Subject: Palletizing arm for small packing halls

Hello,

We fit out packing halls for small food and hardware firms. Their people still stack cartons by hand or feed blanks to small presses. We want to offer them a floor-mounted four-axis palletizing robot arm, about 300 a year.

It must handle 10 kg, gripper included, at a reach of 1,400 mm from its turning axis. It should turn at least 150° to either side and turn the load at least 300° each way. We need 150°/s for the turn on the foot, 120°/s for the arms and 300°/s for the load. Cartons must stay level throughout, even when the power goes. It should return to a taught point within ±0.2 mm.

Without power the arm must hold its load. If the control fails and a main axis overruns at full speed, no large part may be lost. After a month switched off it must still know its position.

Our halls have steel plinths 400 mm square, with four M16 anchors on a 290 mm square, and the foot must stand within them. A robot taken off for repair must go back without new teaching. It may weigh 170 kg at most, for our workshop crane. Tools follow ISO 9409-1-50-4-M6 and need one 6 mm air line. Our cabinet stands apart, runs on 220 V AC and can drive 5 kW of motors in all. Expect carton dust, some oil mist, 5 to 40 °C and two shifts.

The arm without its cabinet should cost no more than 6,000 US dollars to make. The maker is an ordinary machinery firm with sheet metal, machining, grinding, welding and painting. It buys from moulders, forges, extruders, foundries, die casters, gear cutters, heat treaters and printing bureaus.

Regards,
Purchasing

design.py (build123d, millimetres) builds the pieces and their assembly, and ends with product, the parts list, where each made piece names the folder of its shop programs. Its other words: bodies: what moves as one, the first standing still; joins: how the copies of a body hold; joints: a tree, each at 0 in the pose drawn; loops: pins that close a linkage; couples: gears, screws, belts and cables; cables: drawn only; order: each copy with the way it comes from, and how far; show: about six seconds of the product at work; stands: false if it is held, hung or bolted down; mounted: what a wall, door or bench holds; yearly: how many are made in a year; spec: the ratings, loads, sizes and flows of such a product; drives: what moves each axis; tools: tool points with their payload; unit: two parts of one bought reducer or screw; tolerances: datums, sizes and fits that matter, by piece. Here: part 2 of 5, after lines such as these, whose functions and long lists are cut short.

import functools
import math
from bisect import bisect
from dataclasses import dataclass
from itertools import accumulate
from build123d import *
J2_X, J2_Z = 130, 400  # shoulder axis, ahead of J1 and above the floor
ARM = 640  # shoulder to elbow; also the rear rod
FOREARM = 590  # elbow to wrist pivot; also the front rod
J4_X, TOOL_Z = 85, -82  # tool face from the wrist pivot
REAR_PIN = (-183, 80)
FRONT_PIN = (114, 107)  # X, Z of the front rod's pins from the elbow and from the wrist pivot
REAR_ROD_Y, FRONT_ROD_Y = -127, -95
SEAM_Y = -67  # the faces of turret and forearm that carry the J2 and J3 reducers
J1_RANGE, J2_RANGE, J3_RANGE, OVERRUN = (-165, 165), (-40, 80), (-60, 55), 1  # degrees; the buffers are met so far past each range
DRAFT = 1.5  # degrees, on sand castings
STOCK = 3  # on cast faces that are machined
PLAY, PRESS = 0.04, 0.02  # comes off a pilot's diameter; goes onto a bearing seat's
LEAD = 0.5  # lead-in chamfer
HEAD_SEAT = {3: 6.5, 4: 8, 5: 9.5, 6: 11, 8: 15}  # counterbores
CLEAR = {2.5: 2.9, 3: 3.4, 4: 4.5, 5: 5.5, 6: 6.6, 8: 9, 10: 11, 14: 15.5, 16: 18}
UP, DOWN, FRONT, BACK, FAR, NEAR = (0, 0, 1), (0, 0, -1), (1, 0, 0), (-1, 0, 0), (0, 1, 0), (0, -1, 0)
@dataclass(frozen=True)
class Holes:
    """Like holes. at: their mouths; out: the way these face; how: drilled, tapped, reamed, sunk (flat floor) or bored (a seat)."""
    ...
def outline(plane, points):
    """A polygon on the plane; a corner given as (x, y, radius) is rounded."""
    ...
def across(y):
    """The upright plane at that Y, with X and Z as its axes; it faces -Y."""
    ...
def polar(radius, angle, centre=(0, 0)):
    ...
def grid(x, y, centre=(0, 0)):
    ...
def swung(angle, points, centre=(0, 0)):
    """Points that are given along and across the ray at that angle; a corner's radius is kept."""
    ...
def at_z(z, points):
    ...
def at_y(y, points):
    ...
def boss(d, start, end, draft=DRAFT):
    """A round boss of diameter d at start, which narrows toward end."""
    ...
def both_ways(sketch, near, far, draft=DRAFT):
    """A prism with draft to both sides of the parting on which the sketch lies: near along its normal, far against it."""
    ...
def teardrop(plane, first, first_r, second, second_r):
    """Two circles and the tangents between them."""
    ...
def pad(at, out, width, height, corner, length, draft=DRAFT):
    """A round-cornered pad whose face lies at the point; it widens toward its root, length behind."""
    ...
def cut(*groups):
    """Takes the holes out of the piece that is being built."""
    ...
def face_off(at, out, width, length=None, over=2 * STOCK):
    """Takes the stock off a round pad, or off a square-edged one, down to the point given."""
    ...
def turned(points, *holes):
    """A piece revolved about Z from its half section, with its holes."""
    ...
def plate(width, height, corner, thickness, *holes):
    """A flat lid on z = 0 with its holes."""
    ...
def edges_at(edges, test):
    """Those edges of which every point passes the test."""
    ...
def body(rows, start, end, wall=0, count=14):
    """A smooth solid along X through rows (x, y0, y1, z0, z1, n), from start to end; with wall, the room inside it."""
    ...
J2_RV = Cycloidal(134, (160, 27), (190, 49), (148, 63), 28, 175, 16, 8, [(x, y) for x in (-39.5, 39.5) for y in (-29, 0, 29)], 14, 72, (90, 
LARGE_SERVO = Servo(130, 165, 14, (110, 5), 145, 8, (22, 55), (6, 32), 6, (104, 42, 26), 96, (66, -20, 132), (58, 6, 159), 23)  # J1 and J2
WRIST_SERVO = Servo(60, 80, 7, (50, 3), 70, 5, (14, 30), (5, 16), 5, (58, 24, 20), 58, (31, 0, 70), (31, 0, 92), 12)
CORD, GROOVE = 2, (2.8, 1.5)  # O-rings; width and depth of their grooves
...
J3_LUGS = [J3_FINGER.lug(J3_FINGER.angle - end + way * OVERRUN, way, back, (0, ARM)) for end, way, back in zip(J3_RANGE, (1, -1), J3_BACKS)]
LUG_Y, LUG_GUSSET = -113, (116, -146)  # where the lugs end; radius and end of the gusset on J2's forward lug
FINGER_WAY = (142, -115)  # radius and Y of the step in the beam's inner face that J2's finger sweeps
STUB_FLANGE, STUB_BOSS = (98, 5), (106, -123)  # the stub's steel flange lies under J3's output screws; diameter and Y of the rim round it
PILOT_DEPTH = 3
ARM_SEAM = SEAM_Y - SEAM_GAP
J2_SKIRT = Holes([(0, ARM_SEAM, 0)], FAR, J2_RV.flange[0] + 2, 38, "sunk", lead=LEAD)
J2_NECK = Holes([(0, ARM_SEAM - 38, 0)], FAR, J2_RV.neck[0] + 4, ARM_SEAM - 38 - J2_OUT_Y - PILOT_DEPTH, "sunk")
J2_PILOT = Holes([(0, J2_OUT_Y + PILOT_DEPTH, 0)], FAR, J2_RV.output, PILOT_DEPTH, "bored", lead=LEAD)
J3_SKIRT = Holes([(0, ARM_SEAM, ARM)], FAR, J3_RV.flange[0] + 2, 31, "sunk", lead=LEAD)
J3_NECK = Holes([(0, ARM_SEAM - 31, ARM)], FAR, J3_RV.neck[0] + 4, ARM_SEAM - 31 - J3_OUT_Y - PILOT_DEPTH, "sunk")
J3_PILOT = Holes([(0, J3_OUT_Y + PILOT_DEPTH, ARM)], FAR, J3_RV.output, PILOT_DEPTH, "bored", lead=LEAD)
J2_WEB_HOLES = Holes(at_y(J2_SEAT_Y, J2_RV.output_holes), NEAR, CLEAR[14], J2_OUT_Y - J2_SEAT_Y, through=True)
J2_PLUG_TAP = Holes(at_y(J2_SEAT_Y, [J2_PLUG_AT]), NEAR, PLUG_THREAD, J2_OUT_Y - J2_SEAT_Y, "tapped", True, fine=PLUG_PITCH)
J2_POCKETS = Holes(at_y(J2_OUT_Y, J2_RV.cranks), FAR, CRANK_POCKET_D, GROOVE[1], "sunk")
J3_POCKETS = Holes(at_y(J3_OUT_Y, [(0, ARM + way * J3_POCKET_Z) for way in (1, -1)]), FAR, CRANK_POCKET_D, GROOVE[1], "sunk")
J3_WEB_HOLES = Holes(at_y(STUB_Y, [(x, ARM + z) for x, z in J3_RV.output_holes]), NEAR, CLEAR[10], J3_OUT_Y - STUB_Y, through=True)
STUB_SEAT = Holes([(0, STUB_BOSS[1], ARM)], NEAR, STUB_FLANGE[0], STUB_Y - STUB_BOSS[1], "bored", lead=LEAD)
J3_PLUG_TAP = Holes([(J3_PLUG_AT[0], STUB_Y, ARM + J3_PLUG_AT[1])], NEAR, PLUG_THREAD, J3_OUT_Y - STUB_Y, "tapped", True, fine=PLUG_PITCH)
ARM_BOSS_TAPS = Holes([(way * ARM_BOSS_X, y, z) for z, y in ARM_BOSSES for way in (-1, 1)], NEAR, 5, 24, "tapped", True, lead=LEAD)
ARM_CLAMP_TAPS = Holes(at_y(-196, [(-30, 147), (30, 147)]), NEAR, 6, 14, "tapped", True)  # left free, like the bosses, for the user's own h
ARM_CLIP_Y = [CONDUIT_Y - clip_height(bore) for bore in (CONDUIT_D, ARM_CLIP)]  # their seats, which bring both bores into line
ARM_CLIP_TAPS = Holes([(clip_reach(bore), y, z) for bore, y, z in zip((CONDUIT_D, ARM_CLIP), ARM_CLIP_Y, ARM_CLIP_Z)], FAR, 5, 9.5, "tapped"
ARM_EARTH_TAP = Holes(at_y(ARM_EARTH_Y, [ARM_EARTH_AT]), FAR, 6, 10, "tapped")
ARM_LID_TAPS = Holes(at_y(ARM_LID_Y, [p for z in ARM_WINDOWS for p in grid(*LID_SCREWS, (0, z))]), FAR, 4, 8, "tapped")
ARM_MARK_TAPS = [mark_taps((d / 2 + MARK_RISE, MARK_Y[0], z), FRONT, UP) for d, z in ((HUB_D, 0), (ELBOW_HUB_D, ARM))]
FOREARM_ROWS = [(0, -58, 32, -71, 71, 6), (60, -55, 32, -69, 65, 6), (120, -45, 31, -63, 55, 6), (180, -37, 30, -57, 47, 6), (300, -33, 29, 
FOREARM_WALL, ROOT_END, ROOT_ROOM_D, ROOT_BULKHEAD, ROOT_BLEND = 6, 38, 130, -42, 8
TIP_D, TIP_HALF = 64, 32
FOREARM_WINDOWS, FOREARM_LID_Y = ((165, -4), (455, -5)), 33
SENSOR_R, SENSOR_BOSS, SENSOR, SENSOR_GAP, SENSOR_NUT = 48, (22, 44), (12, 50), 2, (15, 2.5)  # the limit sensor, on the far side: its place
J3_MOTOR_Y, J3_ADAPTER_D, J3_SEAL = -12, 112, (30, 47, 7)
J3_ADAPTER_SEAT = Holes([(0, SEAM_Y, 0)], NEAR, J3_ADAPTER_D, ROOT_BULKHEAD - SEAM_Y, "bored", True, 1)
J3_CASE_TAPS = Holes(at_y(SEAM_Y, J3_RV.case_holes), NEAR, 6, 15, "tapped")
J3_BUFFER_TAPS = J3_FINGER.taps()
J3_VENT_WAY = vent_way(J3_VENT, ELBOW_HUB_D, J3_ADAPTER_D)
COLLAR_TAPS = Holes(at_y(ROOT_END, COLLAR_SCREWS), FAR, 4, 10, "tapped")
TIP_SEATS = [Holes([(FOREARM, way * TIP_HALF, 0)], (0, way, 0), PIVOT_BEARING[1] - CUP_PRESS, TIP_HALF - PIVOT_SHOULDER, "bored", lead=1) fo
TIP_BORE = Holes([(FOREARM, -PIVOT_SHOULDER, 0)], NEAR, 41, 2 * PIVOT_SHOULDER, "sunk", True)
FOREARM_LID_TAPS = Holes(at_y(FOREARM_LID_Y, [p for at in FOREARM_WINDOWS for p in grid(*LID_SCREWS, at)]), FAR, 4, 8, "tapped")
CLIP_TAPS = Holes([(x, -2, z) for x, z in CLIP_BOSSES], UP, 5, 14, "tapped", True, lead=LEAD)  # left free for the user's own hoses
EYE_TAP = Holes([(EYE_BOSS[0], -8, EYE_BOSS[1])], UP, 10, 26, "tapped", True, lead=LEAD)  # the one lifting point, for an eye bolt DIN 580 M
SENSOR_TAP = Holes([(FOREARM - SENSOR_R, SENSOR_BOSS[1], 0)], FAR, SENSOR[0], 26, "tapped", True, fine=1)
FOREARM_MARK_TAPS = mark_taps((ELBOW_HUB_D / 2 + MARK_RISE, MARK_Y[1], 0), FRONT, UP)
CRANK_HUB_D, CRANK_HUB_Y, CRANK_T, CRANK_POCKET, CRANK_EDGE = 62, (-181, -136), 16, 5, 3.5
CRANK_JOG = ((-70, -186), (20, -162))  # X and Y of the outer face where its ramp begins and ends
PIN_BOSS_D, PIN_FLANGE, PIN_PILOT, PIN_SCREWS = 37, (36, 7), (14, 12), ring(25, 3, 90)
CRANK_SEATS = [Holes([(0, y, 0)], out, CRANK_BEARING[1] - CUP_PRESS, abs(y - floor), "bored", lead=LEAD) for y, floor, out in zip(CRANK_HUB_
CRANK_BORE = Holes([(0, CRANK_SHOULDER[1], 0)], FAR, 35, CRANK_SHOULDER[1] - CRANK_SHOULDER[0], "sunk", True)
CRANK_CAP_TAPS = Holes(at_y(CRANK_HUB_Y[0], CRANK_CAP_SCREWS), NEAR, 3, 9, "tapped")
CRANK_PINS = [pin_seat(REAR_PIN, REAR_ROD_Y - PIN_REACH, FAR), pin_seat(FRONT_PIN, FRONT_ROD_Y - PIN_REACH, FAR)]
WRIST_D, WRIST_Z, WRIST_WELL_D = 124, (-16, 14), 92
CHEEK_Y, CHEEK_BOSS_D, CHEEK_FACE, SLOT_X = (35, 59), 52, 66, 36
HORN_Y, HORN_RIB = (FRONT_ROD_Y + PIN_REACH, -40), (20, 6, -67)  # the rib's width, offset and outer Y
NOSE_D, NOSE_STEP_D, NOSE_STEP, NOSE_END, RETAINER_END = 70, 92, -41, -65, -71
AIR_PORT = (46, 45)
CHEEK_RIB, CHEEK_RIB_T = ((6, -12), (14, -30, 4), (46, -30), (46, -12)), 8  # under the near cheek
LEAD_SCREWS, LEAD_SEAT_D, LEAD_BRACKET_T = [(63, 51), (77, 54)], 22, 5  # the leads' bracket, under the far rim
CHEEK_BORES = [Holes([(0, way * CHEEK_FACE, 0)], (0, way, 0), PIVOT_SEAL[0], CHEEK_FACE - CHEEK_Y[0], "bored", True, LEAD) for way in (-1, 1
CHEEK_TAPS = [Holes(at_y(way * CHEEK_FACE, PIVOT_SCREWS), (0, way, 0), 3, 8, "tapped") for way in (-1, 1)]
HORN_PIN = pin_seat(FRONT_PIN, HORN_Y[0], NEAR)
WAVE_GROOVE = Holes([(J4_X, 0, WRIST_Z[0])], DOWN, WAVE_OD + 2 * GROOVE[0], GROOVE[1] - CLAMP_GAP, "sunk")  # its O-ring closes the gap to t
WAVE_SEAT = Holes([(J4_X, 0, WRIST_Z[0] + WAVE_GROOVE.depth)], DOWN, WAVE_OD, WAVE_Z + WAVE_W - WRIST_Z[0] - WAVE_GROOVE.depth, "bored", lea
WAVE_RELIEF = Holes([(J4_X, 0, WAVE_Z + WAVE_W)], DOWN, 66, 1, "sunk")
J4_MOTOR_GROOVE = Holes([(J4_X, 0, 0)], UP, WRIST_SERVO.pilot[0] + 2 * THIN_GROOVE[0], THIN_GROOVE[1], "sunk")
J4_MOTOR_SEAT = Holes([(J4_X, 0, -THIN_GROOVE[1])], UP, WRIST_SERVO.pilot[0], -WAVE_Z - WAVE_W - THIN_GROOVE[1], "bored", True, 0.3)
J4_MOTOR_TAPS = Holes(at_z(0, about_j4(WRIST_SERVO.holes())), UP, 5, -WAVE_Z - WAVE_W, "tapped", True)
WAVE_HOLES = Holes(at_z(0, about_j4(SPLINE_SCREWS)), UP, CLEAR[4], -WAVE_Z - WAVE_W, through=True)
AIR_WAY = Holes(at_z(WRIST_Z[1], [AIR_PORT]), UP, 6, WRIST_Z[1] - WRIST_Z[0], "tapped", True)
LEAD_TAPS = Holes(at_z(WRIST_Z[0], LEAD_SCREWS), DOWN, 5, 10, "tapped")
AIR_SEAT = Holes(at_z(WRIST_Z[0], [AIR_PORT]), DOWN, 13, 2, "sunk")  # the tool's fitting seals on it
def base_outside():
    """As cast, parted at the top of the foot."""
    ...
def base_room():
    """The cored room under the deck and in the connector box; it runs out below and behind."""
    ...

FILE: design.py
def make_base():
    with BuildPart() as base:
        add(base_outside())
        add(base_room(), mode=Mode.SUBTRACT)
        face_off((0, 0, 0), DOWN, 2 * FOOT)
        face_off((0, 0, SLEEVE_Z), DOWN, DECK_PAD_D + 20)
        face_off((0, 0, DRUM_TOP), UP, 2 * RIB_Y + 7)
        face_off((0, 0, J1_Z + DECK_SEAT), UP, DECK_PAD_D + 20)
        face_off((BOX_BACK, 0, DRUM_TOP), UP, 80, BOX_W)
        face_off(EARTH_POINT, BACK, 24)
        face_off((BOX_BACK, 0, BOX_MOUTH_Z), BACK, 2 * BOX_W)
        cut(ANCHOR_HOLES, ANCHOR_SEATS, DRAIN_HOLES, J1_SEAT, J1_SUMP, DECK_HOLES, DECK_BORE, SLEEVE_TAPS, PANEL_TAPS, TONGUE_TAPS)
        cut(DRAIN_TAP, DRAIN_WAY, DRAIN_DROP, BASE_EARTH_TAP, BASE_MARK_TAPS, FLOOR_SEAT, FLOOR_TAPS, FOOT_DOWEL_HOLES)
    return base.part


# ================================================================ Turret
def pedestal(inset=0):
    """The leaning cone that carries the barrel."""
    with BuildPart() as cone:
        for z, x, r in PEDESTAL:
            with BuildSketch(Plane.XY.offset(z)):
                with Locations(Location((x, 0), 180)):
                    Circle(r - inset)
        loft()
        low, high = (RING_TOP + 3, PEDESTAL[1][0] - 1) if inset else (PEDESTAL[0][0] - 10, PEDESTAL[1][0] + 10)
        near, far = -PEDESTAL_Y[0] - inset, PEDESTAL_Y[1] - inset
        add(both_ways(outline(across(0), [(PEDESTAL_BACK + inset, low), (250, low), (250, high), (PEDESTAL_BACK + inset, high)]), near, far, 0 if inset else DRAFT), mode=Mode.INTERSECT)
        if inset:
            add(boss(BARREL_D - 4, (J2_X, BULKHEAD_Y, J2_Z), (J2_X, SEAM_Y, J2_Z), -10), mode=Mode.SUBTRACT)
    return cone.part


def chamber_outline():
    """The cable chamber behind the pedestal; its front corner clears the arm's hub."""
    (back, front), low = CHAMBER_X, RING_TOP - 16
    with BuildSketch(across(0)) as sketch:
        add(outline(Plane.XY, [(back, low), (front, low), (front, CHAMBER_TOP), (back, CHAMBER_TOP, 46)]))
        with Locations((J2_X, J2_Z)):
            Circle(ARM_SWEEP, mode=Mode.SUBTRACT)
    return sketch.sketch


def tail_corners(inset):
    """The pocket for the J2 motor's plug, along and across its ray."""
    reach, half = CAP_TAIL[0] - inset, CAP_TAIL[1] / 2 - inset
    return [(70, -half), (reach, -half, 14 - inset), (reach, half, 14 - inset), (70, half)]


def duct(inset, start, end, draft):
    with BuildPart() as way:
        extrude(outline(across(start), swung(CAP_TAIL_ANGLE, tail_corners(inset), (J2_X, J2_Z))), amount=start - end, taper=draft)
    return way.part


@functools.cache
def turret_outside():
    """As cast, parted on Y = 0."""
    low, (gx, gz) = RING_Z - STOCK, GLAND_AT
    with BuildPart() as turret:
        revolve(outline(Plane.XZ, [(0, low), (RING_D / 2, low), (RING_D / 2, RING_LIP[0], 2), (RING_D / 2 - RING_LIP[1], RING_LIP[0] + 2, 2), (RING_NECK_D / 2, 208, 20), (RING_NECK_D / 2 - 1, RING_TOP, 14), (0, RING_TOP + 6)]), axis=Axis.Z)
        add(both_ways(outline(across(0), [(160, low + 0.5), (J1_LUG[0], low + 0.5), (J1_LUG[0], RING_RIM, 4), (160, RING_RIM + 2)]), J1_LUG[1] / 2, J1_LUG[1] / 2))
        with BuildPart() as neck:
            add(pedestal())
            for end in (SEAM_Y - STOCK, BARREL_END + STOCK):
                add(boss(BARREL_D, (J2_X, 0, J2_Z), (J2_X, end, J2_Z), 1))
            fillet(edges_at(neck.edges().filter_by(GeomType.BSPLINE), lambda p: p.X > PEDESTAL_BACK + 10 and BARREL_D / 2 - STOCK < math.hypot(p.X - J2_X, p.Z - J2_Z) < BARREL_D / 2 + 0.1), NECK_BLEND)
        add(duct(-0.5, DUCT_Y, BARREL_END + STOCK, DRAFT))
        with BuildPart():
            add(both_ways(chamber_outline(), -CHAMBER_Y[0] - STOCK, CHAMBER_Y[1] - STOCK))
            add(boss(2 * LUG_WAY[0], (J2_X, LUG_WAY[1], J2_Z), (J2_X, SEAM_Y + STOCK, J2_Z), 0), mode=Mode.SUBTRACT)
        add(pad((CHAMBER_X[1] - 9, CHAMBER_Y[0] - 4, 256), NEAR, 9, 68, 4, 10))  # rib at the chamber's front edge
        for y, z, way in zip(CHAMBER_Y, GREASE_Z, (-1, 1)):
            add(boss(GLAND_PLATE_D + 1, (gx, y - way * 8, gz), (gx, y + way * STOCK, gz)))
            add(boss(26, (0, way * 150, z), (0, way * (GREASE_Y + STOCK), z), 5))
        (inner, outer), half = J2_FINGER.span, J2_FINGER.thickness / 2 + STOCK
        rib = [(inner - 12, -half - 2), (outer + 3, -half - 2, 3), (outer + 3, half + 2, 3), (inner - 12, half + 2)]
        add(both_ways(outline(across(0), swung(J2_FINGER.angle, rib, (J2_X, J2_Z))), -SEAM_Y, 12))
        extrude(outline(across(SEAM_Y), swung(J2_FINGER.angle, grid(outer - inner, 2 * half, (J2_FINGER.radius, 0)), (J2_X, J2_Z))), amount=J2_FINGER.height, taper=1)
        with BuildPart():  # the pad for the J1 motor
            with BuildSketch(Plane.XY.offset(RING_RIM + 14)):
                with Locations((J1_MOTOR_X + 22, 0)):
                    Circle(J1_PAD_D / 2)
            with BuildSketch(Plane.XY.offset(RING_TOP + 3)):
                with Locations((J1_MOTOR_X, 0)):
                    Circle(J1_PAD_D / 2)
            loft()
            add(boss(J1_PAD_D, (J1_MOTOR_X, 0, RING_TOP + 3), (J1_MOTOR_X, 0, J1_MOTOR_Z + STOCK), 0))
            half = LARGE_SERVO.frame / 2 + 3
            add(both_ways(outline(across(0), [(J1_MOTOR_X - half - 2, RING_RIM), (CHAMBER_X[0] + 4, RING_RIM), (CHAMBER_X[0] + 4, J1_MOTOR_Z + STOCK + 10), (J1_MOTOR_X - half - 2, J1_MOTOR_Z + STOCK + 10)]), half, half), mode=Mode.INTERSECT)
        add(pad(((BRACKET_PAD[0] + CHAMBER_X[0] + 8) / 2, BRACKET_PAD[1], BRACKET_Z + 2 - 14), NEAR, CHAMBER_X[0] + 8 - BRACKET_PAD[0], 28, 3, 80))
        add(pad((J2_X + HUB_D / 2 + MARK_RISE, MARK_Y[1], J2_Z), FRONT, MARK[0] + 5, MARK[1] + 6, 2, 7, 10))
        add(pad((0, RIB_Y, J1_MARK_Z[1] - 1), FAR, MARK[1] + 6, MARK[0] + 4, 2, 6, 3))
    return turret.part


@functools.cache
def turret_rooms():
    """The cored rooms: under the ring; barrel, pedestal and cable chamber, which are open to each other; and under the J1 motor."""
    low, (gx, gz), back, wall = RING_Z - 30, GLAND_AT, CHAMBER_X[0], TURRET_WALL
    gear, hub, skirt = GEAR_ROOM_D / 2, RV_BOSS_D / 2, RING_NECK_D / 2 - wall - 1
    with BuildPart() as under:
        revolve(outline(Plane.XZ, [(hub, low), (skirt + 5, low), (skirt + 5, RING_RIM), (skirt, 205), (skirt - 1, RING_UNDER, 8), (gear + 12, RING_UNDER, 6), (gear + 12, 208, 6), (hub, 196, 4)]), axis=Axis.Z)
        add(boss(PINION_POCKET.d + 14, (J1_MOTOR_X, 0, RING_Z + 6), (J1_MOTOR_X, 0, RING_TOP), 0), mode=Mode.SUBTRACT)
        for z, way in zip(GREASE_Z, (-1, 1)):  # ribs for the grease ways
            add(pad((0, way * RING_D / 4, z - 11), DOWN, 22, RING_D / 2, 2, 45), mode=Mode.SUBTRACT)
        revolve(outline(Plane.XZ, [(0, low), (gear, low), (gear, GEAR_ROOM_TOP, 4), (56, GEAR_ROOM_TOP), (48, GEAR_BEARING_Z - STOCK), (32, GEAR_BEARING_Z - STOCK), (31, SLEEVE_SEAL_Z - STOCK), (0, SLEEVE_SEAL_Z - STOCK)]), axis=Axis.Z)
    with BuildPart() as inner:
        bore, way = BARREL_BORE / 2, J2_ADAPTER_D / 2 - STOCK
        revolve(outline(Plane.XY.offset(J2_Z), [(J2_X, SEAM_Y - 35), (J2_X + way - 1, SEAM_Y - 35), (J2_X + way, BULKHEAD_Y), (J2_X + bore, BULKHEAD_Y, 5), (J2_X + bore + 1, 0), (J2_X + bore - 2, BARREL_END + 35), (J2_X, BARREL_END + 35)]), axis=Axis((J2_X, 0, J2_Z), FAR))
        add(pedestal(wall))
        add(duct(DUCT_WALL, DUCT_Y, BARREL_END + 35, 0))
        for x, z in about_j2(CAP_SCREWS):
            add(boss(14, (x, BARREL_END + STOCK, z), (x, BARREL_END - 24, z), 0), mode=Mode.SUBTRACT)
        with BuildPart():
            extrude(outline(across(CHAMBER_Y[1] - 11), [(back + 10, DECK_TOP, 5), (PEDESTAL_BACK, DECK_TOP, 5), (PEDESTAL_BACK, 292, 5), (22, CHAMBER_TOP - 10, 8), (back + 10, CHAMBER_TOP - 10, 36)]), amount=CHAMBER_Y[1] - CHAMBER_Y[0] - 22)
            add(boss(2 * (LUG_WAY[0] + wall), (J2_X, CHAMBER_Y[0], J2_Z), (J2_X, SEAM_Y + STOCK + wall, J2_Z), 0), mode=Mode.SUBTRACT)
        add(boss(SEAL_BOSS_D, (0, 0, DECK_TOP - 1), (0, 0, CHAMBER_FLOOR), 5), mode=Mode.SUBTRACT)
        add(pad((PEDESTAL_BACK + 30, 4, 280), FRONT, 68, 36, 8, 40, 0))  # cable way into the pedestal
        for y, out in zip(CHAMBER_Y, (-1, 1)):
            add(boss(GLAND_WAY, (gx, y - out * 14, gz), (gx, y + out * 30, gz)))
    return under.part, inner.part, boss(J1_MOTOR_SEAT.d - 2 * STOCK, (J1_MOTOR_X, 0, J1_MOTOR_Z + 10), (J1_MOTOR_X, 0, DECK_TOP))


def make_turret():
    (gx, gz), pad_front = GLAND_AT, CHAMBER_X[0] - 2
    with BuildPart() as turret:
        add(turret_outside())
        add(turret_rooms(), mode=Mode.SUBTRACT)
        face_off((0, 0, RING_Z), DOWN, 2 * RING_D)
        face_off((0, 0, GEAR_BEARING_Z), DOWN, 120)
        face_off((pad_front - 80, 0, J1_MOTOR_Z), UP, 160, 160)
        with BuildSketch(Plane.XY.offset(BRACKET_Z)):
            with Locations((pad_front - 50, BRACKET_PAD[1] + 10)):
                RectangleRounded(100, 100, 10.5)
        extrude(amount=10, mode=Mode.SUBTRACT)
        face_off((J2_X, SEAM_Y, J2_Z), NEAR, BARREL_D + 6)
        face_off((J2_X, BARREL_END, J2_Z), FAR, BARREL_D + 6)
        add(duct(-2, BARREL_END, BARREL_END + 2 * STOCK, 0), mode=Mode.SUBTRACT)
        for flank in J2_FINGER.flanks((J2_X, J2_Z)):
            extrude(flank, amount=J2_FINGER.height, mode=Mode.SUBTRACT)
        for y, taps in zip(CHAMBER_Y, GREASE_TAPS):
            face_off((gx, y, gz), taps.out, GLAND_PLATE_D + 2)
            face_off(taps.at[0], taps.out, 26)
        cut(J1_CASE_SEAT, J1_CASE_TAPS, GEAR_BEARING_SEAT, SLEEVE_SEAL_SEAT, SLEEVE_WAY, FIXTURE_TAPS)
        cut(J1_MOTOR_GROOVE, J1_MOTOR_SEAT, PINION_POCKET, J1_MOTOR_TAPS, BRACKET_TAPS, BRACKET_DOWEL_HOLE, *GREASE_TAPS, *GREASE_WAYS)
        cut(J2_ADAPTER_SEAT, J2_CASE_TAPS, *J2_BUFFER_TAPS, J2_VENT_WAY, CAP_TAPS, *GLAND_TAPS, GLAND_BLIND_TAP, *TURRET_MARK_TAPS)
    return turret.part


CAP_HOLES = Holes(at_z(CAP_LUG, CAP_SCREWS), UP, CLEAR[5], CAP_LUG, through=True)

CAP_HEADS = Holes(at_z(CAP_LUG + 2, CAP_SCREWS), UP, HEAD_SEAT[5], 2, "sunk")


def cap_tail(inset):
    """Open toward the turret, like the cap."""
    low = -25 if inset else -STOCK
    with BuildPart() as tail:
        extrude(outline(Plane.XY.offset(low).rotated((0, 0, -CAP_TAIL_ANGLE)), tail_corners(inset)), amount=CAP_TAIL[2] - inset - low, taper=1.5 if inset else 3)
        if not inset:
            fillet(tail.edges().group_by(Axis.Z)[-1], 6)
    return tail.part


@functools.cache
def shoulder_cap_outside():
    """As cast, parted at its rim; Z runs along the shoulder axis."""
    with BuildPart() as cap:
        revolve(outline(Plane.XZ, [(0, -STOCK), (CAP_D / 2, -STOCK), (CAP_D / 2 - 1, CAP_BAND, 20), (CAP_END_D / 2, CAP_L, 6), (0, CAP_L)]), axis=Axis.Z)
        add(cap_tail(0))
        for x, y in CAP_SCREWS:  # scallops for the screws
            plane = Plane.XY.offset(CAP_LUG + 2)
            extrude(teardrop(plane, (x, y), 6.5, (1.2 * x, 1.2 * y), 12), amount=CAP_L, taper=-DRAFT, mode=Mode.SUBTRACT)
    return cap.part


@functools.cache
def shoulder_cap_room():
    r = CAP_D / 2 - CAP_WALL
    with BuildPart() as room:
        revolve(outline(Plane.XZ, [(0, -25), (r - 4, -25), (r - 3, -STOCK), (r - 3, 4), (r - 1, 10), (r - 1.5, CAP_BAND - 1, 16), (CAP_END_D / 2 - 3, CAP_L - CAP_WALL, 3), (0, CAP_L - CAP_WALL)]), axis=Axis.Z)
        add(cap_tail(CAP_WALL))
        for x, y in CAP_SCREWS:
            add(boss(24, (x, y, CAP_L), (x, y, -STOCK), 1), mode=Mode.SUBTRACT)
    return room.part


def make_shoulder_cap():
    with BuildPart() as cap:
        add(shoulder_cap_outside())
        add(shoulder_cap_room(), mode=Mode.SUBTRACT)
        face_off((0, 0, 0), DOWN, 2 * CAP_D)
        cut(CAP_HEADS, CAP_HOLES)
    return cap.part


# ================================================================ Lower arm
def arm_outline(inset=0):
    """Seen along the shoulder axis: two hubs and the hollow flanks that touch both."""
    low, high, flank = ARM_ENDS[0] - inset, ARM_ENDS[1] - inset, ARM_FLANK_R + inset
    a, b = flank + low, flank + high
    z = (a * a - b * b + ARM**2) / (2 * ARM)
    x = math.sqrt(a * a - z * z)
    foot, head = (x * low / a, z * low / a), (x * high / b, ARM + (z - ARM) * high / b)
    with BuildSketch(across(0)) as sketch:
        with BuildLine():
            ThreePointArc(foot, (x - flank, z), head)
            ThreePointArc(head, (0, ARM + high), (-head[0], head[1]))
            ThreePointArc((-head[0], head[1]), (flank - x, z), (-foot[0], foot[1]))
            ThreePointArc((-foot[0], foot[1]), (0, -low), foot)
        make_face()
    return sketch.sketch


def bowed(face, way, inset=0):
    """All that lies behind a bowed face, whose crown is its draft. way: 1 for the outer face, -1 for the inner."""
    y, z, radius = face
    half, crest = 130, y + way * inset
    fall = way * half * math.tan(math.radians(ARM_CROWN))
    axis = Axis((0, y + radius, z), FRONT)
    start = outline(Plane.XY.offset(z), [(-half, crest + fall), (0, crest), (half, crest + fall), (half, crest + way * 260), (-half, crest + way * 260)])
    return Solid.revolve(start.face().rotate(axis, -30), 60, axis)


def arm_beam(inset=0):
    with BuildPart() as beam:
        extrude(arm_outline(inset), amount=260)
        add(bowed(ARM_OUTER, 1, inset), mode=Mode.INTERSECT)
        add(bowed(ARM_INNER, -1, inset), mode=Mode.INTERSECT)
        fillet([e for e in beam.edges() if e.bounding_box().size.X > 1 and e.bounding_box().size.Z > 20], ARM_EDGE - inset)
    return beam.part


def arm_flute(grow=0):
    """The cylinder that grooves the outer face: as the face is bowed, the groove runs out to a point at each end."""
    low, high = (Vector(0, y, z) for y, z in ARM_FLUTE)
    along = (high - low).normalized()
    lift = Vector(0, -along.Z, along.Y) * ARM_FLUTE_R
    return boss(2 * (ARM_FLUTE_R + grow), low + lift - along * 12, high + lift + along * 12, 0)


def rod_reliefs(grow=0):
    """The room that the rear rod and its lower end take from the back flank; the grooves flare, which is their draft."""
    (eye, eye_r, nut, nut_r), (inner, outer), r = EYE_POCKET, EYE_POCKET_Y, ROD_FLUTE_R + grow
    with BuildPart() as room:
        for x, low, high in ROD_FLUTES:
            extrude(teardrop(Plane.XY.offset(low), (x, REAR_ROD_Y), r, (x - 30, REAR_ROD_Y), r + 6), amount=high - low)
        pocket = extrude(teardrop(across(inner), eye, eye_r + grow, nut, nut_r + grow), amount=inner - outer + grow, mode=Mode.PRIVATE)
        add(pocket.rotate(Axis((eye[0] + eye_r, outer, 0), UP), DRAFT))
    return room.part.solids()


def finger_way(grow=0):
    """The step in the beam between the upper lug and the back flank."""
    (radius, floor), start = FINGER_WAY, J2_FINGER.angle + J2_RANGE[0] - 21
    corners = [(HUB_D / 2 - 10, floor - grow), (radius + grow, floor - grow, 2 + grow), (radius + grow + 1, ARM_SEAM), (HUB_D / 2 - 10, ARM_SEAM)]
    return Solid.revolve(outline(Plane.XY, corners).face().rotate(Axis.Y, grow * 0.6 - start), 73, Axis((0, 0, 0), NEAR))


def lug_gusset():
    """Takes the blow on J2's forward lug past the thin skirt into the web."""
    (radius, end), root = LUG_GUSSET, HUB_D / 2 - 8
    with BuildPart() as gusset:
        extrude(outline(across(LUG_Y), J2_LUGS[1]), amount=LUG_Y - end)
        revolve(outline(Plane.XY, [(0, LUG_Y), (radius, LUG_Y), (radius, LUG_Y - 8), (root, end), (0, end)]), axis=Axis.Y, mode=Mode.INTERSECT)
    return gusset.part


def window_pad(z):
    """Its sides are drafted from the parting, like the arm's."""
    (length, width), face = (size + 4 for size in LID), ARM_LID_Y + STOCK
    with BuildPart() as block:
        add(pad((0, face + 2, z), FAR, length, width + 4, 11, 30, 0))
        add(both_ways(outline(Plane.YZ, grid(34, width + 1, (face + 0.5 - 17, z))), length, length, 1), mode=Mode.INTERSECT)
    return block.part


@functools.cache
def lower_arm_outside():
    """As cast, parted on X = 0."""
    rim = ARM_SEAM + STOCK
    with BuildPart() as arm:
        add(arm_beam())
        split(bisect_by=across(rim))
        add(finger_way(), mode=Mode.SUBTRACT)
        for x, y, z in ARM_BOSS_TAPS.at:
            add(boss(ARM_BOSS_D + 4, (x, -174, z), (x, y - 2, z), 4))
            fillet(edges_at(arm.edges(Select.LAST), lambda p: y - 1 < p.Y < -174 and math.dist((p.X, p.Z), (x, z)) < ARM_BOSS_D), 3)
        revolve(outline(Plane.XY, [(0, rim), (HUB_D / 2, rim), (HUB_D / 2, -104), (HUB_D / 2 - 3, -134), (0, -134)]), axis=Axis.Y)
        revolve(outline(Plane.XY.offset(ARM), [(0, rim), (ELBOW_HUB_D / 2, rim), (ELBOW_HUB_D / 2, -96), (ELBOW_HUB_D / 2 - 4, -104), (0, -104)]), axis=Axis((0, 0, ARM), FAR))
        add(boss(STUB_BOSS[0], (0, J3_OUT_Y, ARM), (0, STUB_BOSS[1] - STOCK, ARM), 0))
        add([window_pad(z) for z in ARM_WINDOWS])
        for lug in J2_LUGS + J3_LUGS:
            extrude(outline(across(rim), lug), amount=rim - (FINGER_WAY[1] if lug is J2_LUGS[0] else LUG_Y))
        add(lug_gusset())
        for hub, taps in zip((0, ARM), ARM_MARK_TAPS):
            add(pad((taps.at[0][0], MARK_Y[0], hub), FRONT, MARK[0] + 5, MARK[1] + 6, 2, 5.5, 10))
        add([arm_flute(), *rod_reliefs()], mode=Mode.SUBTRACT)
    return arm.part


@functools.cache
def lower_arm_rooms():
    """Each has a core of its own: the hollow beam with its windows, the recess at each hub, and the skirt at each hub."""
    with BuildPart() as hollow:
        add(arm_beam(ARM_WALL))
        for z, d in ((0, HUB_D), (ARM, ELBOW_HUB_D)):
            add(boss(d + 6, (0, 0, z), (0, -260, z), 0), mode=Mode.SUBTRACT)
        add([arm_flute(ARM_WALL), *rod_reliefs(ARM_WALL), finger_way(ARM_WALL)], mode=Mode.SUBTRACT)
        r, reach, tip, floor = LOWER_RECESS
        extrude(teardrop(across(floor + ARM_WALL), (0, 0), r + ARM_WALL, (0, reach), tip + ARM_WALL), amount=80, mode=Mode.SUBTRACT)
        add(pad((0, ARM_CLIP_Y[0], ARM_CLIP_PAD[2]), FAR, *ARM_CLIP_PAD[:2], 6, 20, 10), mode=Mode.SUBTRACT)
        add(pad((CLIP_W / 2, ARM_CLIP_Y[1], ARM_CLIP_Z[1]), FAR, 40, CLIP_W + 4, 3, 6, 10), mode=Mode.SUBTRACT)
        add(boss(ARM_EARTH_BOSS[0], *at_y(ARM_CLIP_Y[0], [ARM_EARTH_AT]), *ARM_EARTH_TAP.at, 10), mode=Mode.SUBTRACT)
        add(pad((0, CONDUIT_Y, reach + tip + 9), UP, *CONDUIT_WAY, 10, tip + 9, 0))
        for z in ARM_WINDOWS:
            add(pad((0, ARM_LID_Y - 16, z), NEAR, LID[0] + 4, LID[1] + 4, 9, 16), mode=Mode.SUBTRACT)
            add(pad((0, ARM_LID_Y + 40, z), FAR, *LID_WINDOW, 8, 70, 0))
    with BuildPart() as recesses:
        for hub, way, (r, reach, tip, floor) in ((0, 1, LOWER_RECESS), (ARM, -1, UPPER_RECESS)):
            extrude(teardrop(across(floor), (0, hub), r, (0, hub + way * reach), tip), amount=floor - ARM_OUTER[0] + 18, taper=-1)
        fillet(edges_at(recesses.edges(), lambda p: abs(p.Y - LOWER_RECESS[3]) < 0.01), 6)
        for x in {x for x, _ in J2_RV.output_holes}:  # pads under the pressure plates
            add(pad((x, J2_SEAT_Y - STOCK, 0), NEAR, PRESSURE_PLATE[0] + 2, PRESSURE_PLATE[1] + 2, 14, 8, 10), mode=Mode.SUBTRACT)
        add(boss(22, (J2_PLUG_AT[0], J2_SEAT_Y + 5, J2_PLUG_AT[1]), (J2_PLUG_AT[0], J2_SEAT_Y - STOCK, J2_PLUG_AT[1]), 10), mode=Mode.SUBTRACT)
        add(boss(STUB_BOSS[0], (0, J3_OUT_Y, ARM), (0, STUB_BOSS[1] - STOCK, ARM), 0), mode=Mode.SUBTRACT)
    rooms = [hollow.part, *recesses.solids().sort_by(Axis.Z)]
    for seats in ((J2_SKIRT, J2_NECK, J2_PILOT), (J3_SKIRT, J3_NECK, J3_PILOT)):
        (wide, step), (narrow, _), (_, floor) = [(h.d / 2 - STOCK, h.at[0][1] - h.depth + STOCK) for h in seats]
        z = seats[0].at[0][2]
        with BuildPart() as skirt:
            revolve(outline(Plane.XY.offset(z), [(0, ARM_SEAM + 30), (wide + 1, ARM_SEAM + 30), (wide - 0.2, step, 3), (narrow, step), (narrow - 0.3, floor + PILOT_DEPTH, 2), (0, floor + PILOT_DEPTH)]), axis=Axis((0, 0, z), FAR))
        rooms.append(skirt.part)
    return rooms


def make_lower_arm():
    with BuildPart() as arm:
        add(lower_arm_outside())
        add(lower_arm_rooms(), mode=Mode.SUBTRACT)
        face_off((0, ARM_SEAM, ARM / 2), FAR, 2 * HUB_D, 2 * ARM)
        face_off((0, J2_SEAT_Y, 0), NEAR, 144)
        face_off((0, STUB_BOSS[1], ARM), NEAR, STUB_BOSS[0] + 4)
        for at in ARM_BOSS_TAPS.at:
            face_off(at, NEAR, ARM_BOSS_D + 4)
        for z in ARM_WINDOWS:
            face_off((0, ARM_LID_Y, z), FAR, LID[0] + 8, LID[1] + 5, STOCK + 1)
        cut(J2_SKIRT, J2_NECK, J2_PILOT, J3_SKIRT, J3_NECK, J3_PILOT, J2_POCKETS, J3_POCKETS)
        cut(J2_WEB_HOLES, J2_PLUG_TAP, J3_WEB_HOLES, STUB_SEAT, J3_PLUG_TAP, ARM_BOSS_TAPS, ARM_CLAMP_TAPS, ARM_CLIP_TAPS, ARM_EARTH_TAP, ARM_LID_TAPS, *ARM_MARK_TAPS)
    return arm.part


# ================================================================ Forearm
@functools.cache
def forearm_outside():
    """As cast, parted on Z = 0."""
    with BuildPart() as forearm:
        add(body(FOREARM_ROWS, 0, FOREARM))
        add(boss(ELBOW_HUB_D, (0, SEAM_Y - STOCK, 0), (0, ROOT_END + STOCK, 0), 0))
        fillet(edges_at(forearm.edges(), lambda p: abs(math.hypot(p.X, p.Z) - ELBOW_HUB_D / 2) < 0.01 and SEAM_Y < p.Y < ROOT_END and p.X > 0), ROOT_BLEND)
        add(boss(TIP_D, (FOREARM, -TIP_HALF - STOCK, 0), (FOREARM, TIP_HALF + STOCK, 0), 0))
        (inner, outer), half = J3_FINGER.span, J3_FINGER.thickness / 2 + STOCK
        extrude(outline(across(SEAM_Y + 26), swung(J3_FINGER.angle, [(inner - 16, -half - 4), (outer + 1, -half - 1, 3), (outer + 1, half + 1, 3), (inner - 16, half + 4)])), amount=26)  # ear under the finger
        extrude(outline(across(SEAM_Y), swung(J3_FINGER.angle, grid(outer - inner, 2 * half, (J3_FINGER.radius, 0)))), amount=J3_FINGER.height + STOCK)
        add(boss(SENSOR_BOSS[0], (FOREARM - SENSOR_R, 20, 0), (FOREARM - SENSOR_R, SENSOR_BOSS[1] + STOCK, 0), 3))
        for x, z in FOREARM_WINDOWS:
            add(pad((x, FOREARM_LID_Y + STOCK, z), FAR, LID[0] + 4, LID[1] + 2, 9, 20))
        for x, y, z in CLIP_TAPS.at:
            add(boss(18, (x, y, z - 7), (x, y, z), 15))
        x, y, z = EYE_TAP.at[0]
        add(boss(32, (x, y, z - 20), (x, y, z), 8))
        add(pad((FOREARM_MARK_TAPS.at[0][0], MARK_Y[1], 0), FRONT, MARK[0] + 5, MARK[1] + 6, 2, 6, 10))
    return forearm.part


@functools.cache
def forearm_rooms():
    """The cored room in root and beam, with its windows, and the core of the tip's bore."""
    way, room = J3_ADAPTER_D / 2 - STOCK, ROOT_ROOM_D / 2
    with BuildPart() as hollow:
        add(body(FOREARM_ROWS, 40, FOREARM - TIP_D / 2 - 1, FOREARM_WALL))
        add(boss(ELBOW_HUB_D - 2, (0, SEAM_Y - 10, 0), (0, ROOT_BULKHEAD + 1, 0), 0), mode=Mode.SUBTRACT)
        for x, z in FOREARM_WINDOWS:
            add(pad((x, FOREARM_LID_Y - 14, z), NEAR, LID[0] + 2, LID[1] + 8, 9, 16, 0), mode=Mode.SUBTRACT)
            add(pad((x, FOREARM_LID_Y + 28, z), FAR, *LID_WINDOW, 12, 50, 0))
        revolve(outline(Plane.XY, [(0, SEAM_Y - 30), (way, SEAM_Y - 30), (way, ROOT_BULKHEAD), (room, ROOT_BULKHEAD, 4), (room, ROOT_END + 30), (0, ROOT_END + 30)]), axis=Axis.Y)
    return hollow.part, boss(TIP_BORE.d - 2 * STOCK, (FOREARM, -TIP_HALF - 25, 0), (FOREARM, TIP_HALF + 25, 0), 0)


def make_forearm():
    with BuildPart() as forearm:
        add(forearm_outside())
        add(forearm_rooms(), mode=Mode.SUBTRACT)
        face_off((0, SEAM_Y, 0), NEAR, ELBOW_HUB_D + 4)
        face_off((ELBOW_HUB_D / 2, SEAM_Y, 0), NEAR, 50)
        face_off((0, J3_FINGER.tip, 0), NEAR, 3 * J3_FINGER.radius)
        for flank in J3_FINGER.flanks():
            extrude(flank, amount=J3_FINGER.height, mode=Mode.SUBTRACT)
        face_off((0, ROOT_END, 0), FAR, ELBOW_HUB_D + 4)
        for seat in TIP_SEATS:
            face_off(seat.at[0], seat.out, TIP_D + 4)
        for x, z in FOREARM_WINDOWS:
            face_off((x, FOREARM_LID_Y, z), FAR, LID[0] + 10, LID[1] + 10)
        face_off(SENSOR_TAP.at[0], FAR, SENSOR_BOSS[0] + 2)
        cut(SENSOR_TAP, J3_ADAPTER_SEAT, J3_CASE_TAPS, *J3_BUFFER_TAPS, J3_VENT_WAY, COLLAR_TAPS, *TIP_SEATS, TIP_BORE, FOREARM_LID_TAPS, CLIP_TAPS, EYE_TAP, FOREARM_MARK_TAPS)
    return forearm.part


# ================================================================ Bell crank
CRANK_PARTING = CRANK_JOG[0][1] + CRANK_T


def crank_band(outer, inner):
    """The jogged layer between two depths behind the crank's outer face."""
    line = [(-230, CRANK_JOG[0][1]), (*CRANK_JOG[0], 60), (*CRANK_JOG[1], 60), (160, CRANK_JOG[1][1])]
    with BuildPart() as band:
        extrude(outline(Plane.XY.offset(-60), [(p[0], p[1] + outer, *p[2:]) for p in line] + [(p[0], p[1] + inner, *p[2:]) for p in reversed(line)]), amount=220)
    return band.part


def crank_outline():
    """Three round corners, with slightly hollow sides."""
    r = PIN_BOSS_D / 2 - 1
    with BuildSketch(across(CRANK_PARTING)) as sketch:
        with BuildLine():
            ThreePointArc(polar(r, 86, REAR_PIN), polar(r, 170, REAR_PIN), polar(r, 254, REAR_PIN))
            ThreePointArc(polar(r, 254, REAR_PIN), (-95, 30), polar(24, 228))
            ThreePointArc(polar(24, 228), polar(24, 275), polar(24, 322))
            ThreePointArc(polar(24, 322), (68, 42), polar(r, 308, FRONT_PIN))
            ThreePointArc(polar(r, 308, FRONT_PIN), polar(r, 25, FRONT_PIN), polar(r, 103, FRONT_PIN))
            ThreePointArc(polar(r, 103, FRONT_PIN), (-35, 103), polar(r, 86, REAR_PIN))
        make_face()
    return sketch.sketch


@functools.cache
def bell_crank_outside():
    """As cast, parted at the back of its rear arm."""
    with BuildPart() as crank:
        add(both_ways(crank_outline(), 30, 30, 2))
        add(crank_band(0, CRANK_T), mode=Mode.INTERSECT)
        outer = crank.faces().filter_by(lambda face: face.normal_at().Y < -0.8)
        fillet([e for face in outer for e in face.edges() if e.bounding_box().size.X > 0.1], CRANK_EDGE)
        with BuildPart(mode=Mode.SUBTRACT):  # the shallow pocket
            extrude(outline(across(CRANK_JOG[1][1] + CRANK_POCKET + 1), [(-140, 69, 3), (-2, 10, 8), (92, 98, 3)]), amount=32, taper=-3)
            add(crank_band(-10, CRANK_POCKET), mode=Mode.INTERSECT)
        for y in (CRANK_HUB_Y[0] - STOCK, CRANK_HUB_Y[1] + STOCK):
            add(boss(CRANK_HUB_D + 1, (0, CRANK_PARTING, 0), (0, y, 0)))
        for (seat, _), root in zip(CRANK_PINS, (CRANK_JOG[0][1], CRANK_JOG[1][1])):
            x, y, z = seat.at[0]
            add(boss(PIN_BOSS_D + 1.5, (x, root + CRANK_T / 2, z), (x, y + STOCK, z)))
            r = (PIN_BOSS_D + 1.5) / 2
            revolve(outline(Plane((x, root, z)), [(0, CRANK_T / 2), (r, CRANK_T / 2), (r - 0.5, -0.5, CRANK_EDGE), (0, -0.5)]), axis=Axis((x, 0, z), FAR))
    return crank.part


def make_bell_crank():
    with BuildPart() as crank:
        add(bell_crank_outside())
        for seat in CRANK_SEATS:
            face_off(seat.at[0], seat.out, CRANK_HUB_D + 4)
        for seat, taps in CRANK_PINS:
            face_off(seat.at[0], seat.out, PIN_BOSS_D + 4)
            cut(seat, taps)
        cut(*CRANK_SEATS, CRANK_BORE, CRANK_CAP_TAPS)
    return crank.part


# ================================================================ Wrist
def wrist_plan(z):
    """The round body and the two cheeks that run back from it."""
    with BuildSketch(Plane.XY.offset(z)) as sketch:
        with Locations(Location((J4_X, 0), 180)):
            Circle(WRIST_D / 2)
        Polygon((-10, -CHEEK_Y[1]), (J4_X, 8 - CHEEK_Y[1]), (J4_X, CHEEK_Y[1] - 8), (-10, CHEEK_Y[1]), align=None)
        fillet([v for v in sketch.vertices() if 0 < v.X < J4_X and abs(v.Y) > 40], 50)
    return sketch.sketch


@functools.cache
def wrist_casting():
    """As cast, parted on Y = 0."""
    (low, high), (px, pz), (width, offset, rib_y) = WRIST_Z, FRONT_PIN, HORN_RIB
    slope = math.degrees(math.atan2(pz, px))
    with BuildPart() as wrist:
        extrude(wrist_plan(low - 10), amount=pz + 40)
        with BuildPart(mode=Mode.INTERSECT):
            add(both_ways(outline(across(0), [(-4, low), (160, low), (160, high + 2), (-4, high + 2)]), 70, 70))
            with BuildPart():  # the horn's wall rises round the motor
                with BuildSketch(Plane.YZ.offset(-10)):
                    with BuildLine():
                        Polyline((24, high - 2), (24, 0), (-70, 0), (-70, pz + 4), (HORN_Y[1] - 2, pz + 4))
                        ThreePointArc((HORN_Y[1] - 2, pz + 4), (-20, 50), (24, high - 2))
                    make_face()
                extrude(amount=170)
                extrude(outline(across(70), [(0, 0), (160, 0), (160, pz + 8), (px + 2, pz + 8), (0, 8)]), amount=140, mode=Mode.INTERSECT)
                extrude(outline(Plane.XY, [(-20, -44), (J4_X, -44), (J4_X, 70), (-20, 70)]), amount=2 * pz, mode=Mode.SUBTRACT)
        add(boss(NOSE_STEP_D + 4, (J4_X, 0, low + 4), (J4_X, 0, low - STOCK), 0))
        add(boss(14, (*AIR_PORT, high - 2), (*AIR_PORT, high + STOCK), 0))
        for x, y in LEAD_SCREWS:  # pads for the lead bracket
            extrude(teardrop(Plane.XY.offset(low - STOCK), (x, y), 6, (x, WRIST_WELL_D / 2 - 2), 6.4), amount=STOCK + 4)
        with BuildSketch(across(-44)):
            with Locations(polar(offset, slope + 90, (px / 2, pz / 2))):
                RectangleRounded(math.hypot(px, pz), width, 4, rotation=slope)
        extrude(amount=-44 - rib_y, taper=3)
        fillet(edges_at(wrist.edges(Select.LAST), lambda p: abs(p.Y - rib_y) < 0.01), 2.5)
        add(boss(PIN_BOSS_D + 2, (px, HORN_Y[1], pz), (px, HORN_Y[0] - STOCK, pz)))
        for way in (-1, 1):
            add(boss(CHEEK_BOSS_D + 1, (0, way * (CHEEK_Y[0] - 1), 0), (0, way * (CHEEK_FACE + STOCK), 0)))
        extrude(outline(Plane.XY.offset(-40), [(-40, -CHEEK_Y[0]), (SLOT_X, -CHEEK_Y[0], 5), (SLOT_X, CHEEK_Y[0], 5), (-40, CHEEK_Y[0])]), amount=100, mode=Mode.SUBTRACT)
        extrude(outline(across(-CHEEK_Y[0]), CHEEK_RIB), amount=CHEEK_RIB_T)
        add(boss(WRIST_WELL_D - 4, (J4_X, 0, STOCK), (J4_X, 0, 2 * pz), 0), mode=Mode.SUBTRACT)
        add(boss(WRIST_SERVO.pilot[0] - 2 * STOCK, (J4_X, 0, -40), (J4_X, 0, 10), 0), mode=Mode.SUBTRACT)
    return wrist.part


J4_MOTOR_FACE = Holes([(J4_X, 0, STOCK + 1)], UP, WRIST_WELL_D - 6, STOCK + 1, "sunk")


def make_wrist():
    with BuildPart() as wrist:
        add(wrist_casting())
        face_off((J4_X, 0, WRIST_Z[0]), DOWN, NOSE_STEP_D + 8)
        face_off(HORN_PIN[0].at[0], NEAR, PIN_BOSS_D + 4)
        face_off(AIR_WAY.at[0], UP, 16)
        for at in LEAD_TAPS.at:
            face_off(at, DOWN, LEAD_SEAT_D)
        for bore in CHEEK_BORES:
            face_off(bore.at[0], bore.out, CHEEK_BOSS_D + 4)
        cut(*CHEEK_BORES, *CHEEK_TAPS, *HORN_PIN, WAVE_SEAT, WAVE_GROOVE, WAVE_RELIEF, J4_MOTOR_FACE, J4_MOTOR_GROOVE, J4_MOTOR_SEAT, J4_MOTOR_TAPS, WAVE_HOLES, AIR_WAY, AIR_SEAT, LEAD_TAPS)
    return wrist.part


# ================================================================ Pieces on the base
PANEL_HOLES = Holes(at_z(PANEL_T, PANEL_SCREWS), UP, CLEAR[5], PANEL_T, through=True)

SOCKET_TAPS = Holes(at_z(PANEL_T, [p for at in SOCKET_AT for p in grid(*SOCKET_SCREWS[::-1], at)]), UP, 4, PANEL_T, "tapped", True)
HATCH_TAPS = Holes(at_z(PANEL_T, grid(*HATCH_SCREWS, BOARD_AT)), UP, 4, PANEL_T, "tapped", True)
AIR_TAP = Holes(at_z(PANEL_T, [AIR_AT]), UP, 12, PANEL_T, "tapped", True, fine=1)
EARTH_TAP = Holes(at_z(PANEL_T, [EARTH_AT]), UP, 6, PANEL_T, "tapped", True)
PANEL_THREADS = (SOCKET_TAPS, HATCH_TAPS, AIR_TAP, EARTH_TAP)


def panel_outline():
    with BuildSketch() as sketch:
        RectangleRounded(*PANEL_SIZE, 6)
        with Locations(*SOCKET_AT):
            RectangleRounded(*SOCKET_CUTOUT, 3, rotation=90, mode=Mode.SUBTRACT)
        with Locations(BOARD_AT):
            RectangleRounded(*HATCH_WINDOW, 4, mode=Mode.SUBTRACT)
    return sketch.sketch


def make_connector_panel():
    with BuildPart() as panel:
        extrude(panel_outline(), amount=PANEL_T)
        cut(PANEL_HOLES, *PANEL_THREADS)
    return panel.part


FLOOR_HOLES = Holes(at_z(FLOOR_T, FLOOR_SCREWS), UP, CLEAR[4], FLOOR_T, through=True)
FLOOR_DRAIN = Holes([(0, 0, FLOOR_T)], UP, 8, FLOOR_T, through=True)
FENCE_HOLES, FENCE_PEG_HOLES = (
    Holes([(x, -y, FLOOR_T) for x, y in swung(FENCE_RAY, at)], UP, d, FLOOR_T, through=True) for at, d in ((FENCE_FEET, CLEAR[FENCE_INSERT[0]]), (FENCE_PEGS, FENCE_PEG_D + 0.4))
)


def make_floor_plate():
    """Closes the drum below and carries the harness's coil and its fence."""
    with BuildPart() as floor:
        with BuildSketch():
            Circle(FLOOR_D / 2)
        extrude(amount=FLOOR_T)
        cut(FLOOR_HOLES, FENCE_HOLES, FENCE_PEG_HOLES, FLOOR_DRAIN)
    return floor.part


SLIDE_HOLES = [Holes(at_z(SLIDE_T, at), UP, d + 2 * SLIDE_PLAY, SLIDE_T, through=True) for at, d in ((FENCE_FEET, FENCE_FOOT_D), (FENCE_PEGS, FENCE_RIB_D))]
SLIDE_DRAIN = Holes([(0, 0, SLIDE_T)], UP, FLOOR_DRAIN.d, SLIDE_T, through=True)


def make_slide_sheet():
    """Keeps the band's lower edge off the painted floor plate."""
    with BuildPart() as sheet:
        with BuildSketch():
            Circle(SLIDE_D / 2)
        extrude(amount=SLIDE_T)
        cut(*SLIDE_HOLES, SLIDE_DRAIN)
    return sheet.part


def curved_wall(radius, start, end, low, centre=(0, 0)):
    """Adds an upright wall between two rays from the centre; radius: of its outer face."""
    plane, inside = Plane((*centre, 0), x_dir=polar(1, start), z_dir=polar(1, start - 90)), radius - SEAT_T
    revolve(outline(plane, [(inside, low), (radius, low), (radius, COIL_TOP), (inside, COIL_TOP)]), axis=Axis((*centre, 0), UP), revolution_arc=end - start)


TIES = [(LEAD_D[low], TIE_STAGGER * (-1) ** k, (LEAD_Z[low] + LEAD_Z[high]) / 2) for k, (low, high) in enumerate(TIED)]  # its leads' diameter, its ray, its height
TIE_SLOTS = [(ray, z + way * d) for d, ray, z in TIES for way in (-1, 1)]


def cut_tie_slots(middle=0, centre=(0, 0)):
    with Locations(*[Location((*polar(SPOOL_R, middle + ray, centre), z), middle + ray) for ray, z in TIE_SLOTS]):
        Box(3 * SEAT_T, *TIE_SLOT, mode=Mode.SUBTRACT)


INSERT_SEATS = Holes(at_z(FLOOR_Z, FENCE_FEET), DOWN, FENCE_INSERT[1], COIL_TOP - FLOOR_Z, through=True, lead=LEAD)


def make_coil_fence():
    """Holds the band's outer end, and keeps the next turn off the ties' heads and off the leads that go on to the connectors."""
    low = BAND_Z + SLIDE_PLAY
    with BuildPart() as fence:
        curved_wall(SPOOL_R, SADDLE_RAY - SADDLE_ARC / 2, SADDLE_RAY + SADDLE_ARC / 2, low, SADDLE_AXIS)
        cut_tie_slots(SADDLE_RAY, SADDLE_AXIS)
        curved_wall(FENCE_GUARD_R, *FENCE_POST_RAYS[:2], low)
        for at in FENCE_POSTS:
            add(boss(FENCE_POST_D, (*at, low), (*at, COIL_TOP), 0))
        for at in FENCE_FEET:
            add(boss(FENCE_FOOT_D, (*at, low), (*at, FLOOR_Z), 0))
        chamfer(fence.edges().group_by(Axis.Z)[0], LEAD)
        for at in FENCE_PEGS:
            add(boss(FENCE_RIB_D, (*at, low), (*at, COIL_TOP), 0))
            add(boss(FENCE_PEG_D, (*at, low), (*at, FLOOR_Z - FLOOR_T - 1), 0))
        chamfer(fence.edges().group_by(Axis.Z)[0], 1)
        cut(INSERT_SEATS)
    return fence.part


SPOOL_WEB_Z, SPOOL_FLATS = COIL_TOP - SPOOL_WEB_T, (FORK_GAP - FORK_PLAY, FORK_T + FORK_PLAY)  # the last: across them, and their height


def spool_tube_section():
    bore, tube, spigot, (collar, t), low = SPOOL_BORE / 2, SPOOL_TUBE / 2, (SPOOL_SPIGOT - SPOOL_TAB_PLAY) / 2, SPOOL_COLLAR, SPOOL_WEB_Z
    flare = [(bore, low + 6), (bore + 1, low + 2.5), (bore + 2.5, low + 1), (bore + 5, low)]
    return [*flare, (spigot, low, LEAD), (spigot, COIL_TOP), (collar / 2, COIL_TOP), (collar / 2, COIL_TOP + t, LEAD), (tube, COIL_TOP + t), (tube, SPOOL_TOP, 1), (bore, SPOOL_TOP, 1.5)]


def make_spool_tube():
    """Runs in the sleeve's liners and hangs in the fork, so the leads rise in it to the turret without twist."""
    with BuildPart() as tube:
        add(turned(spool_tube_section()))
        with Locations((0, 0, FORK_Z + FORK_T)):
            with PolarLocations(SPOOL_FLATS[0] / 2, 2):
                Box(SPOOL_TUBE, SPOOL_TUBE, SPOOL_FLATS[1], align=(Align.MIN, Align.CENTER, Align.MAX), mode=Mode.SUBTRACT)
    return tube.part


SPOOL_WEB_HOLE = Holes([(0, 0, SPOOL_WEB_T)], UP, SPOOL_SPIGOT, SPOOL_WEB_T, through=True)


def spool_web_outline():
    with BuildSketch() as sketch:
        Circle(SPOOL_R - SEAT_T - SPOOL_TAB_PLAY / 2)
        with Locations(*[Rot(0, 0, ray) for ray in SPOOL_TAB_RAYS]):
            Rectangle(SPOOL_R - LEAD, SPOOL_TAB_W - SPOOL_TAB_PLAY, align=(Align.MIN, Align.CENTER))
    return sketch.sketch


def make_spool_web():
    """TIG welded from above to the tube's collar and, at its tabs, to the rim."""
    with BuildPart() as web:
        extrude(spool_web_outline(), amount=SPOOL_WEB_T)
        cut(SPOOL_WEB_HOLE)
    return web.part


def make_spool_rim():
    """Holds the band's inner end, and is the tightest curve that the band can take."""
    with BuildPart() as rim:
        curved_wall(SPOOL_R, *SPOOL_RIM_RAYS, SPOOL_RIM_Z)
        cut_tie_slots()
        with Locations(*[Location((*polar(SPOOL_R, ray), COIL_TOP), ray) for ray in SPOOL_TAB_RAYS]):
            Box(3 * SEAT_T, SPOOL_TAB_W, 2 * SPOOL_WEB_T, mode=Mode.SUBTRACT)
    return rim.part


TONGUE_HOLES = Holes(at_z(DRUM_TOP + STOP_T, STOP_SCREWS), UP, CLEAR[10], STOP_T, through=True)


def tongue_outline():
    """A head whose flanks meet the turret's lug squarely, a neck, and a foot that runs to the far side."""
    (head, root), neck, (back, front, end) = STOP_NECK_X, STOP_NECK / 2, STOP_FOOT
    tip, heel = swung(STOP_RAY, [(STOP_R + way * STOP_SIZE[0] / 2, STOP_FACE) for way in (-1, 1)])
    flank = [(*tip, 1), (*heel, 1), (head + 2, neck, 4)]
    foot = [(root, neck, 5), (front, STOP_SCREWS[0][1], 10), (front, end, 8), (back, end, 8), (back, -neck, 12)]
    return outline(Plane.XY, flank + foot + [(x, -y, r) for x, y, r in reversed(flank)])


def make_stop_tongue():
    """J1's end stop. It stays straight under the drive's 1,200 N m. An overrun at full speed, 280 J with the rotor, bends its neck by 25 degrees at 17 kN; it is then replaced."""
    with BuildPart() as tongue:
        extrude(Plane.XY.offset(DRUM_TOP) * tongue_outline(), amount=STOP_T)
        cut(TONGUE_HOLES, *STOP_TAPS)
    return tongue.part


HATCH_HOLES = Holes(at_z(HATCH_T, grid(*HATCH_SCREWS)), UP, CLEAR[4], HATCH_T, through=True)
STANDOFF_TAPS = Holes(at_z(HATCH_T, grid(*BOARD_SCREWS)), UP, 3, HATCH_T, "tapped", True)
HATCH_CORNER = 6


def make_battery_lid():
    """Comes off with the board on it, so that the cell is changed without moving the harness."""
    return plate(*HATCH, HATCH_CORNER, HATCH_T, HATCH_HOLES, STANDOFF_TAPS)


BOARD_HOLES = Holes(at_z(BOARD_T, grid(*BOARD_SCREWS)), UP, 3.2, BOARD_T, through=True)
BOARD_OUTLETS, BOARD_CORNER = [(x, -20) for x in (-24, -10, 4, 18)], 3
CELL_AT = (-26, 8)  # plus pin of the AA holder
CELL_PEGS = Holes(at_z(BOARD_T, [(CELL_AT[0] + x, CELL_AT[1] + y) for x, y in ((2.75, 6), (49.25, -6))]), UP, 2.65, BOARD_T, through=True)


def make_battery_board():
    return plate(*BOARD_SIZE, BOARD_CORNER, BOARD_T, BOARD_HOLES, CELL_PEGS)


SLEEVE_L, SLEEVE_TRACK, SLEEVE_GROOVE_Z, SLEEVE_RING = SLEEVE_TOP - SLEEVE_Z, 20, 7, SLEEVE_SEAT - 2 * CORD
SLEEVE_HOLES = Holes(at_z(-SLEEVE_FLANGE[1], SLEEVE_SCREWS), DOWN, CLEAR[5], SLEEVE_FLANGE[1], through=True)


def sleeve_section():
    bore, tube, seat, (flange, t) = SLEEVE_BORE / 2, SLEEVE_D / 2, (SLEEVE_SEAT - PLAY) / 2, SLEEVE_FLANGE
    low, high, floor, end = SLEEVE_GROOVE_Z, SLEEVE_GROOVE_Z + GROOVE[0], SLEEVE_SEAT / 2 - GROOVE[1], J1_Z - SLEEVE_Z - 1
    outside = [(flange / 2, -t, LEAD), (flange / 2, 0, LEAD), (seat, 0), (seat, low), (floor, low), (floor, high), (seat, high), (seat, end - 2), (tube + 0.6, end + 4)]
    track = [(tube + 0.6, SLEEVE_L - SLEEVE_TRACK), (tube, SLEEVE_L - SLEEVE_TRACK), (tube, SLEEVE_L, 1)]
    return [(bore, -t, 2), *outside, *track, (bore, SLEEVE_L, 1.5)]


def make_cable_sleeve():
    """Stands in the bore of the J1 reducer and keeps the cables off its centre gear."""
    return turned(sleeve_section(), SLEEVE_HOLES)


def liner_section():
    bore, seat, (lip, t) = LINER_BORE / 2, (SLEEVE_BORE + 0.1) / 2, LINER_LIP
    return [(bore, -LINER_L, 1), (seat, -LINER_L, LEAD), (seat, 0), (lip / 2, 0), (lip / 2, t, LEAD), (bore + 3.5, t), (bore + 1, t - 1.5), (bore, t - 5)]


def make_sleeve_liner():
    """Keeps the harness off the sleeve's steel rim."""
    return turned(liner_section())


# ================================================================ J1 gears
PRESSURE_ANGLE = 20
WHEEL_HOLES = Holes(at_z(WHEEL_WEB, WHEEL_SCREWS), UP, CLEAR[5], WHEEL_WEB, through=True)
PINION_L = LARGE_SERVO.shaft[1] + LARGE_SERVO.shoulder + 0.5
KEY_DEPTH = {5: (3, 2.3), 6: (3.5, 2.8)}  # DIN 6885: in the shaft, in the hub
KEY_PLAY = 0.03


def tip_radius(teeth):
    return GEAR_MODULE * (teeth + 2) / 2
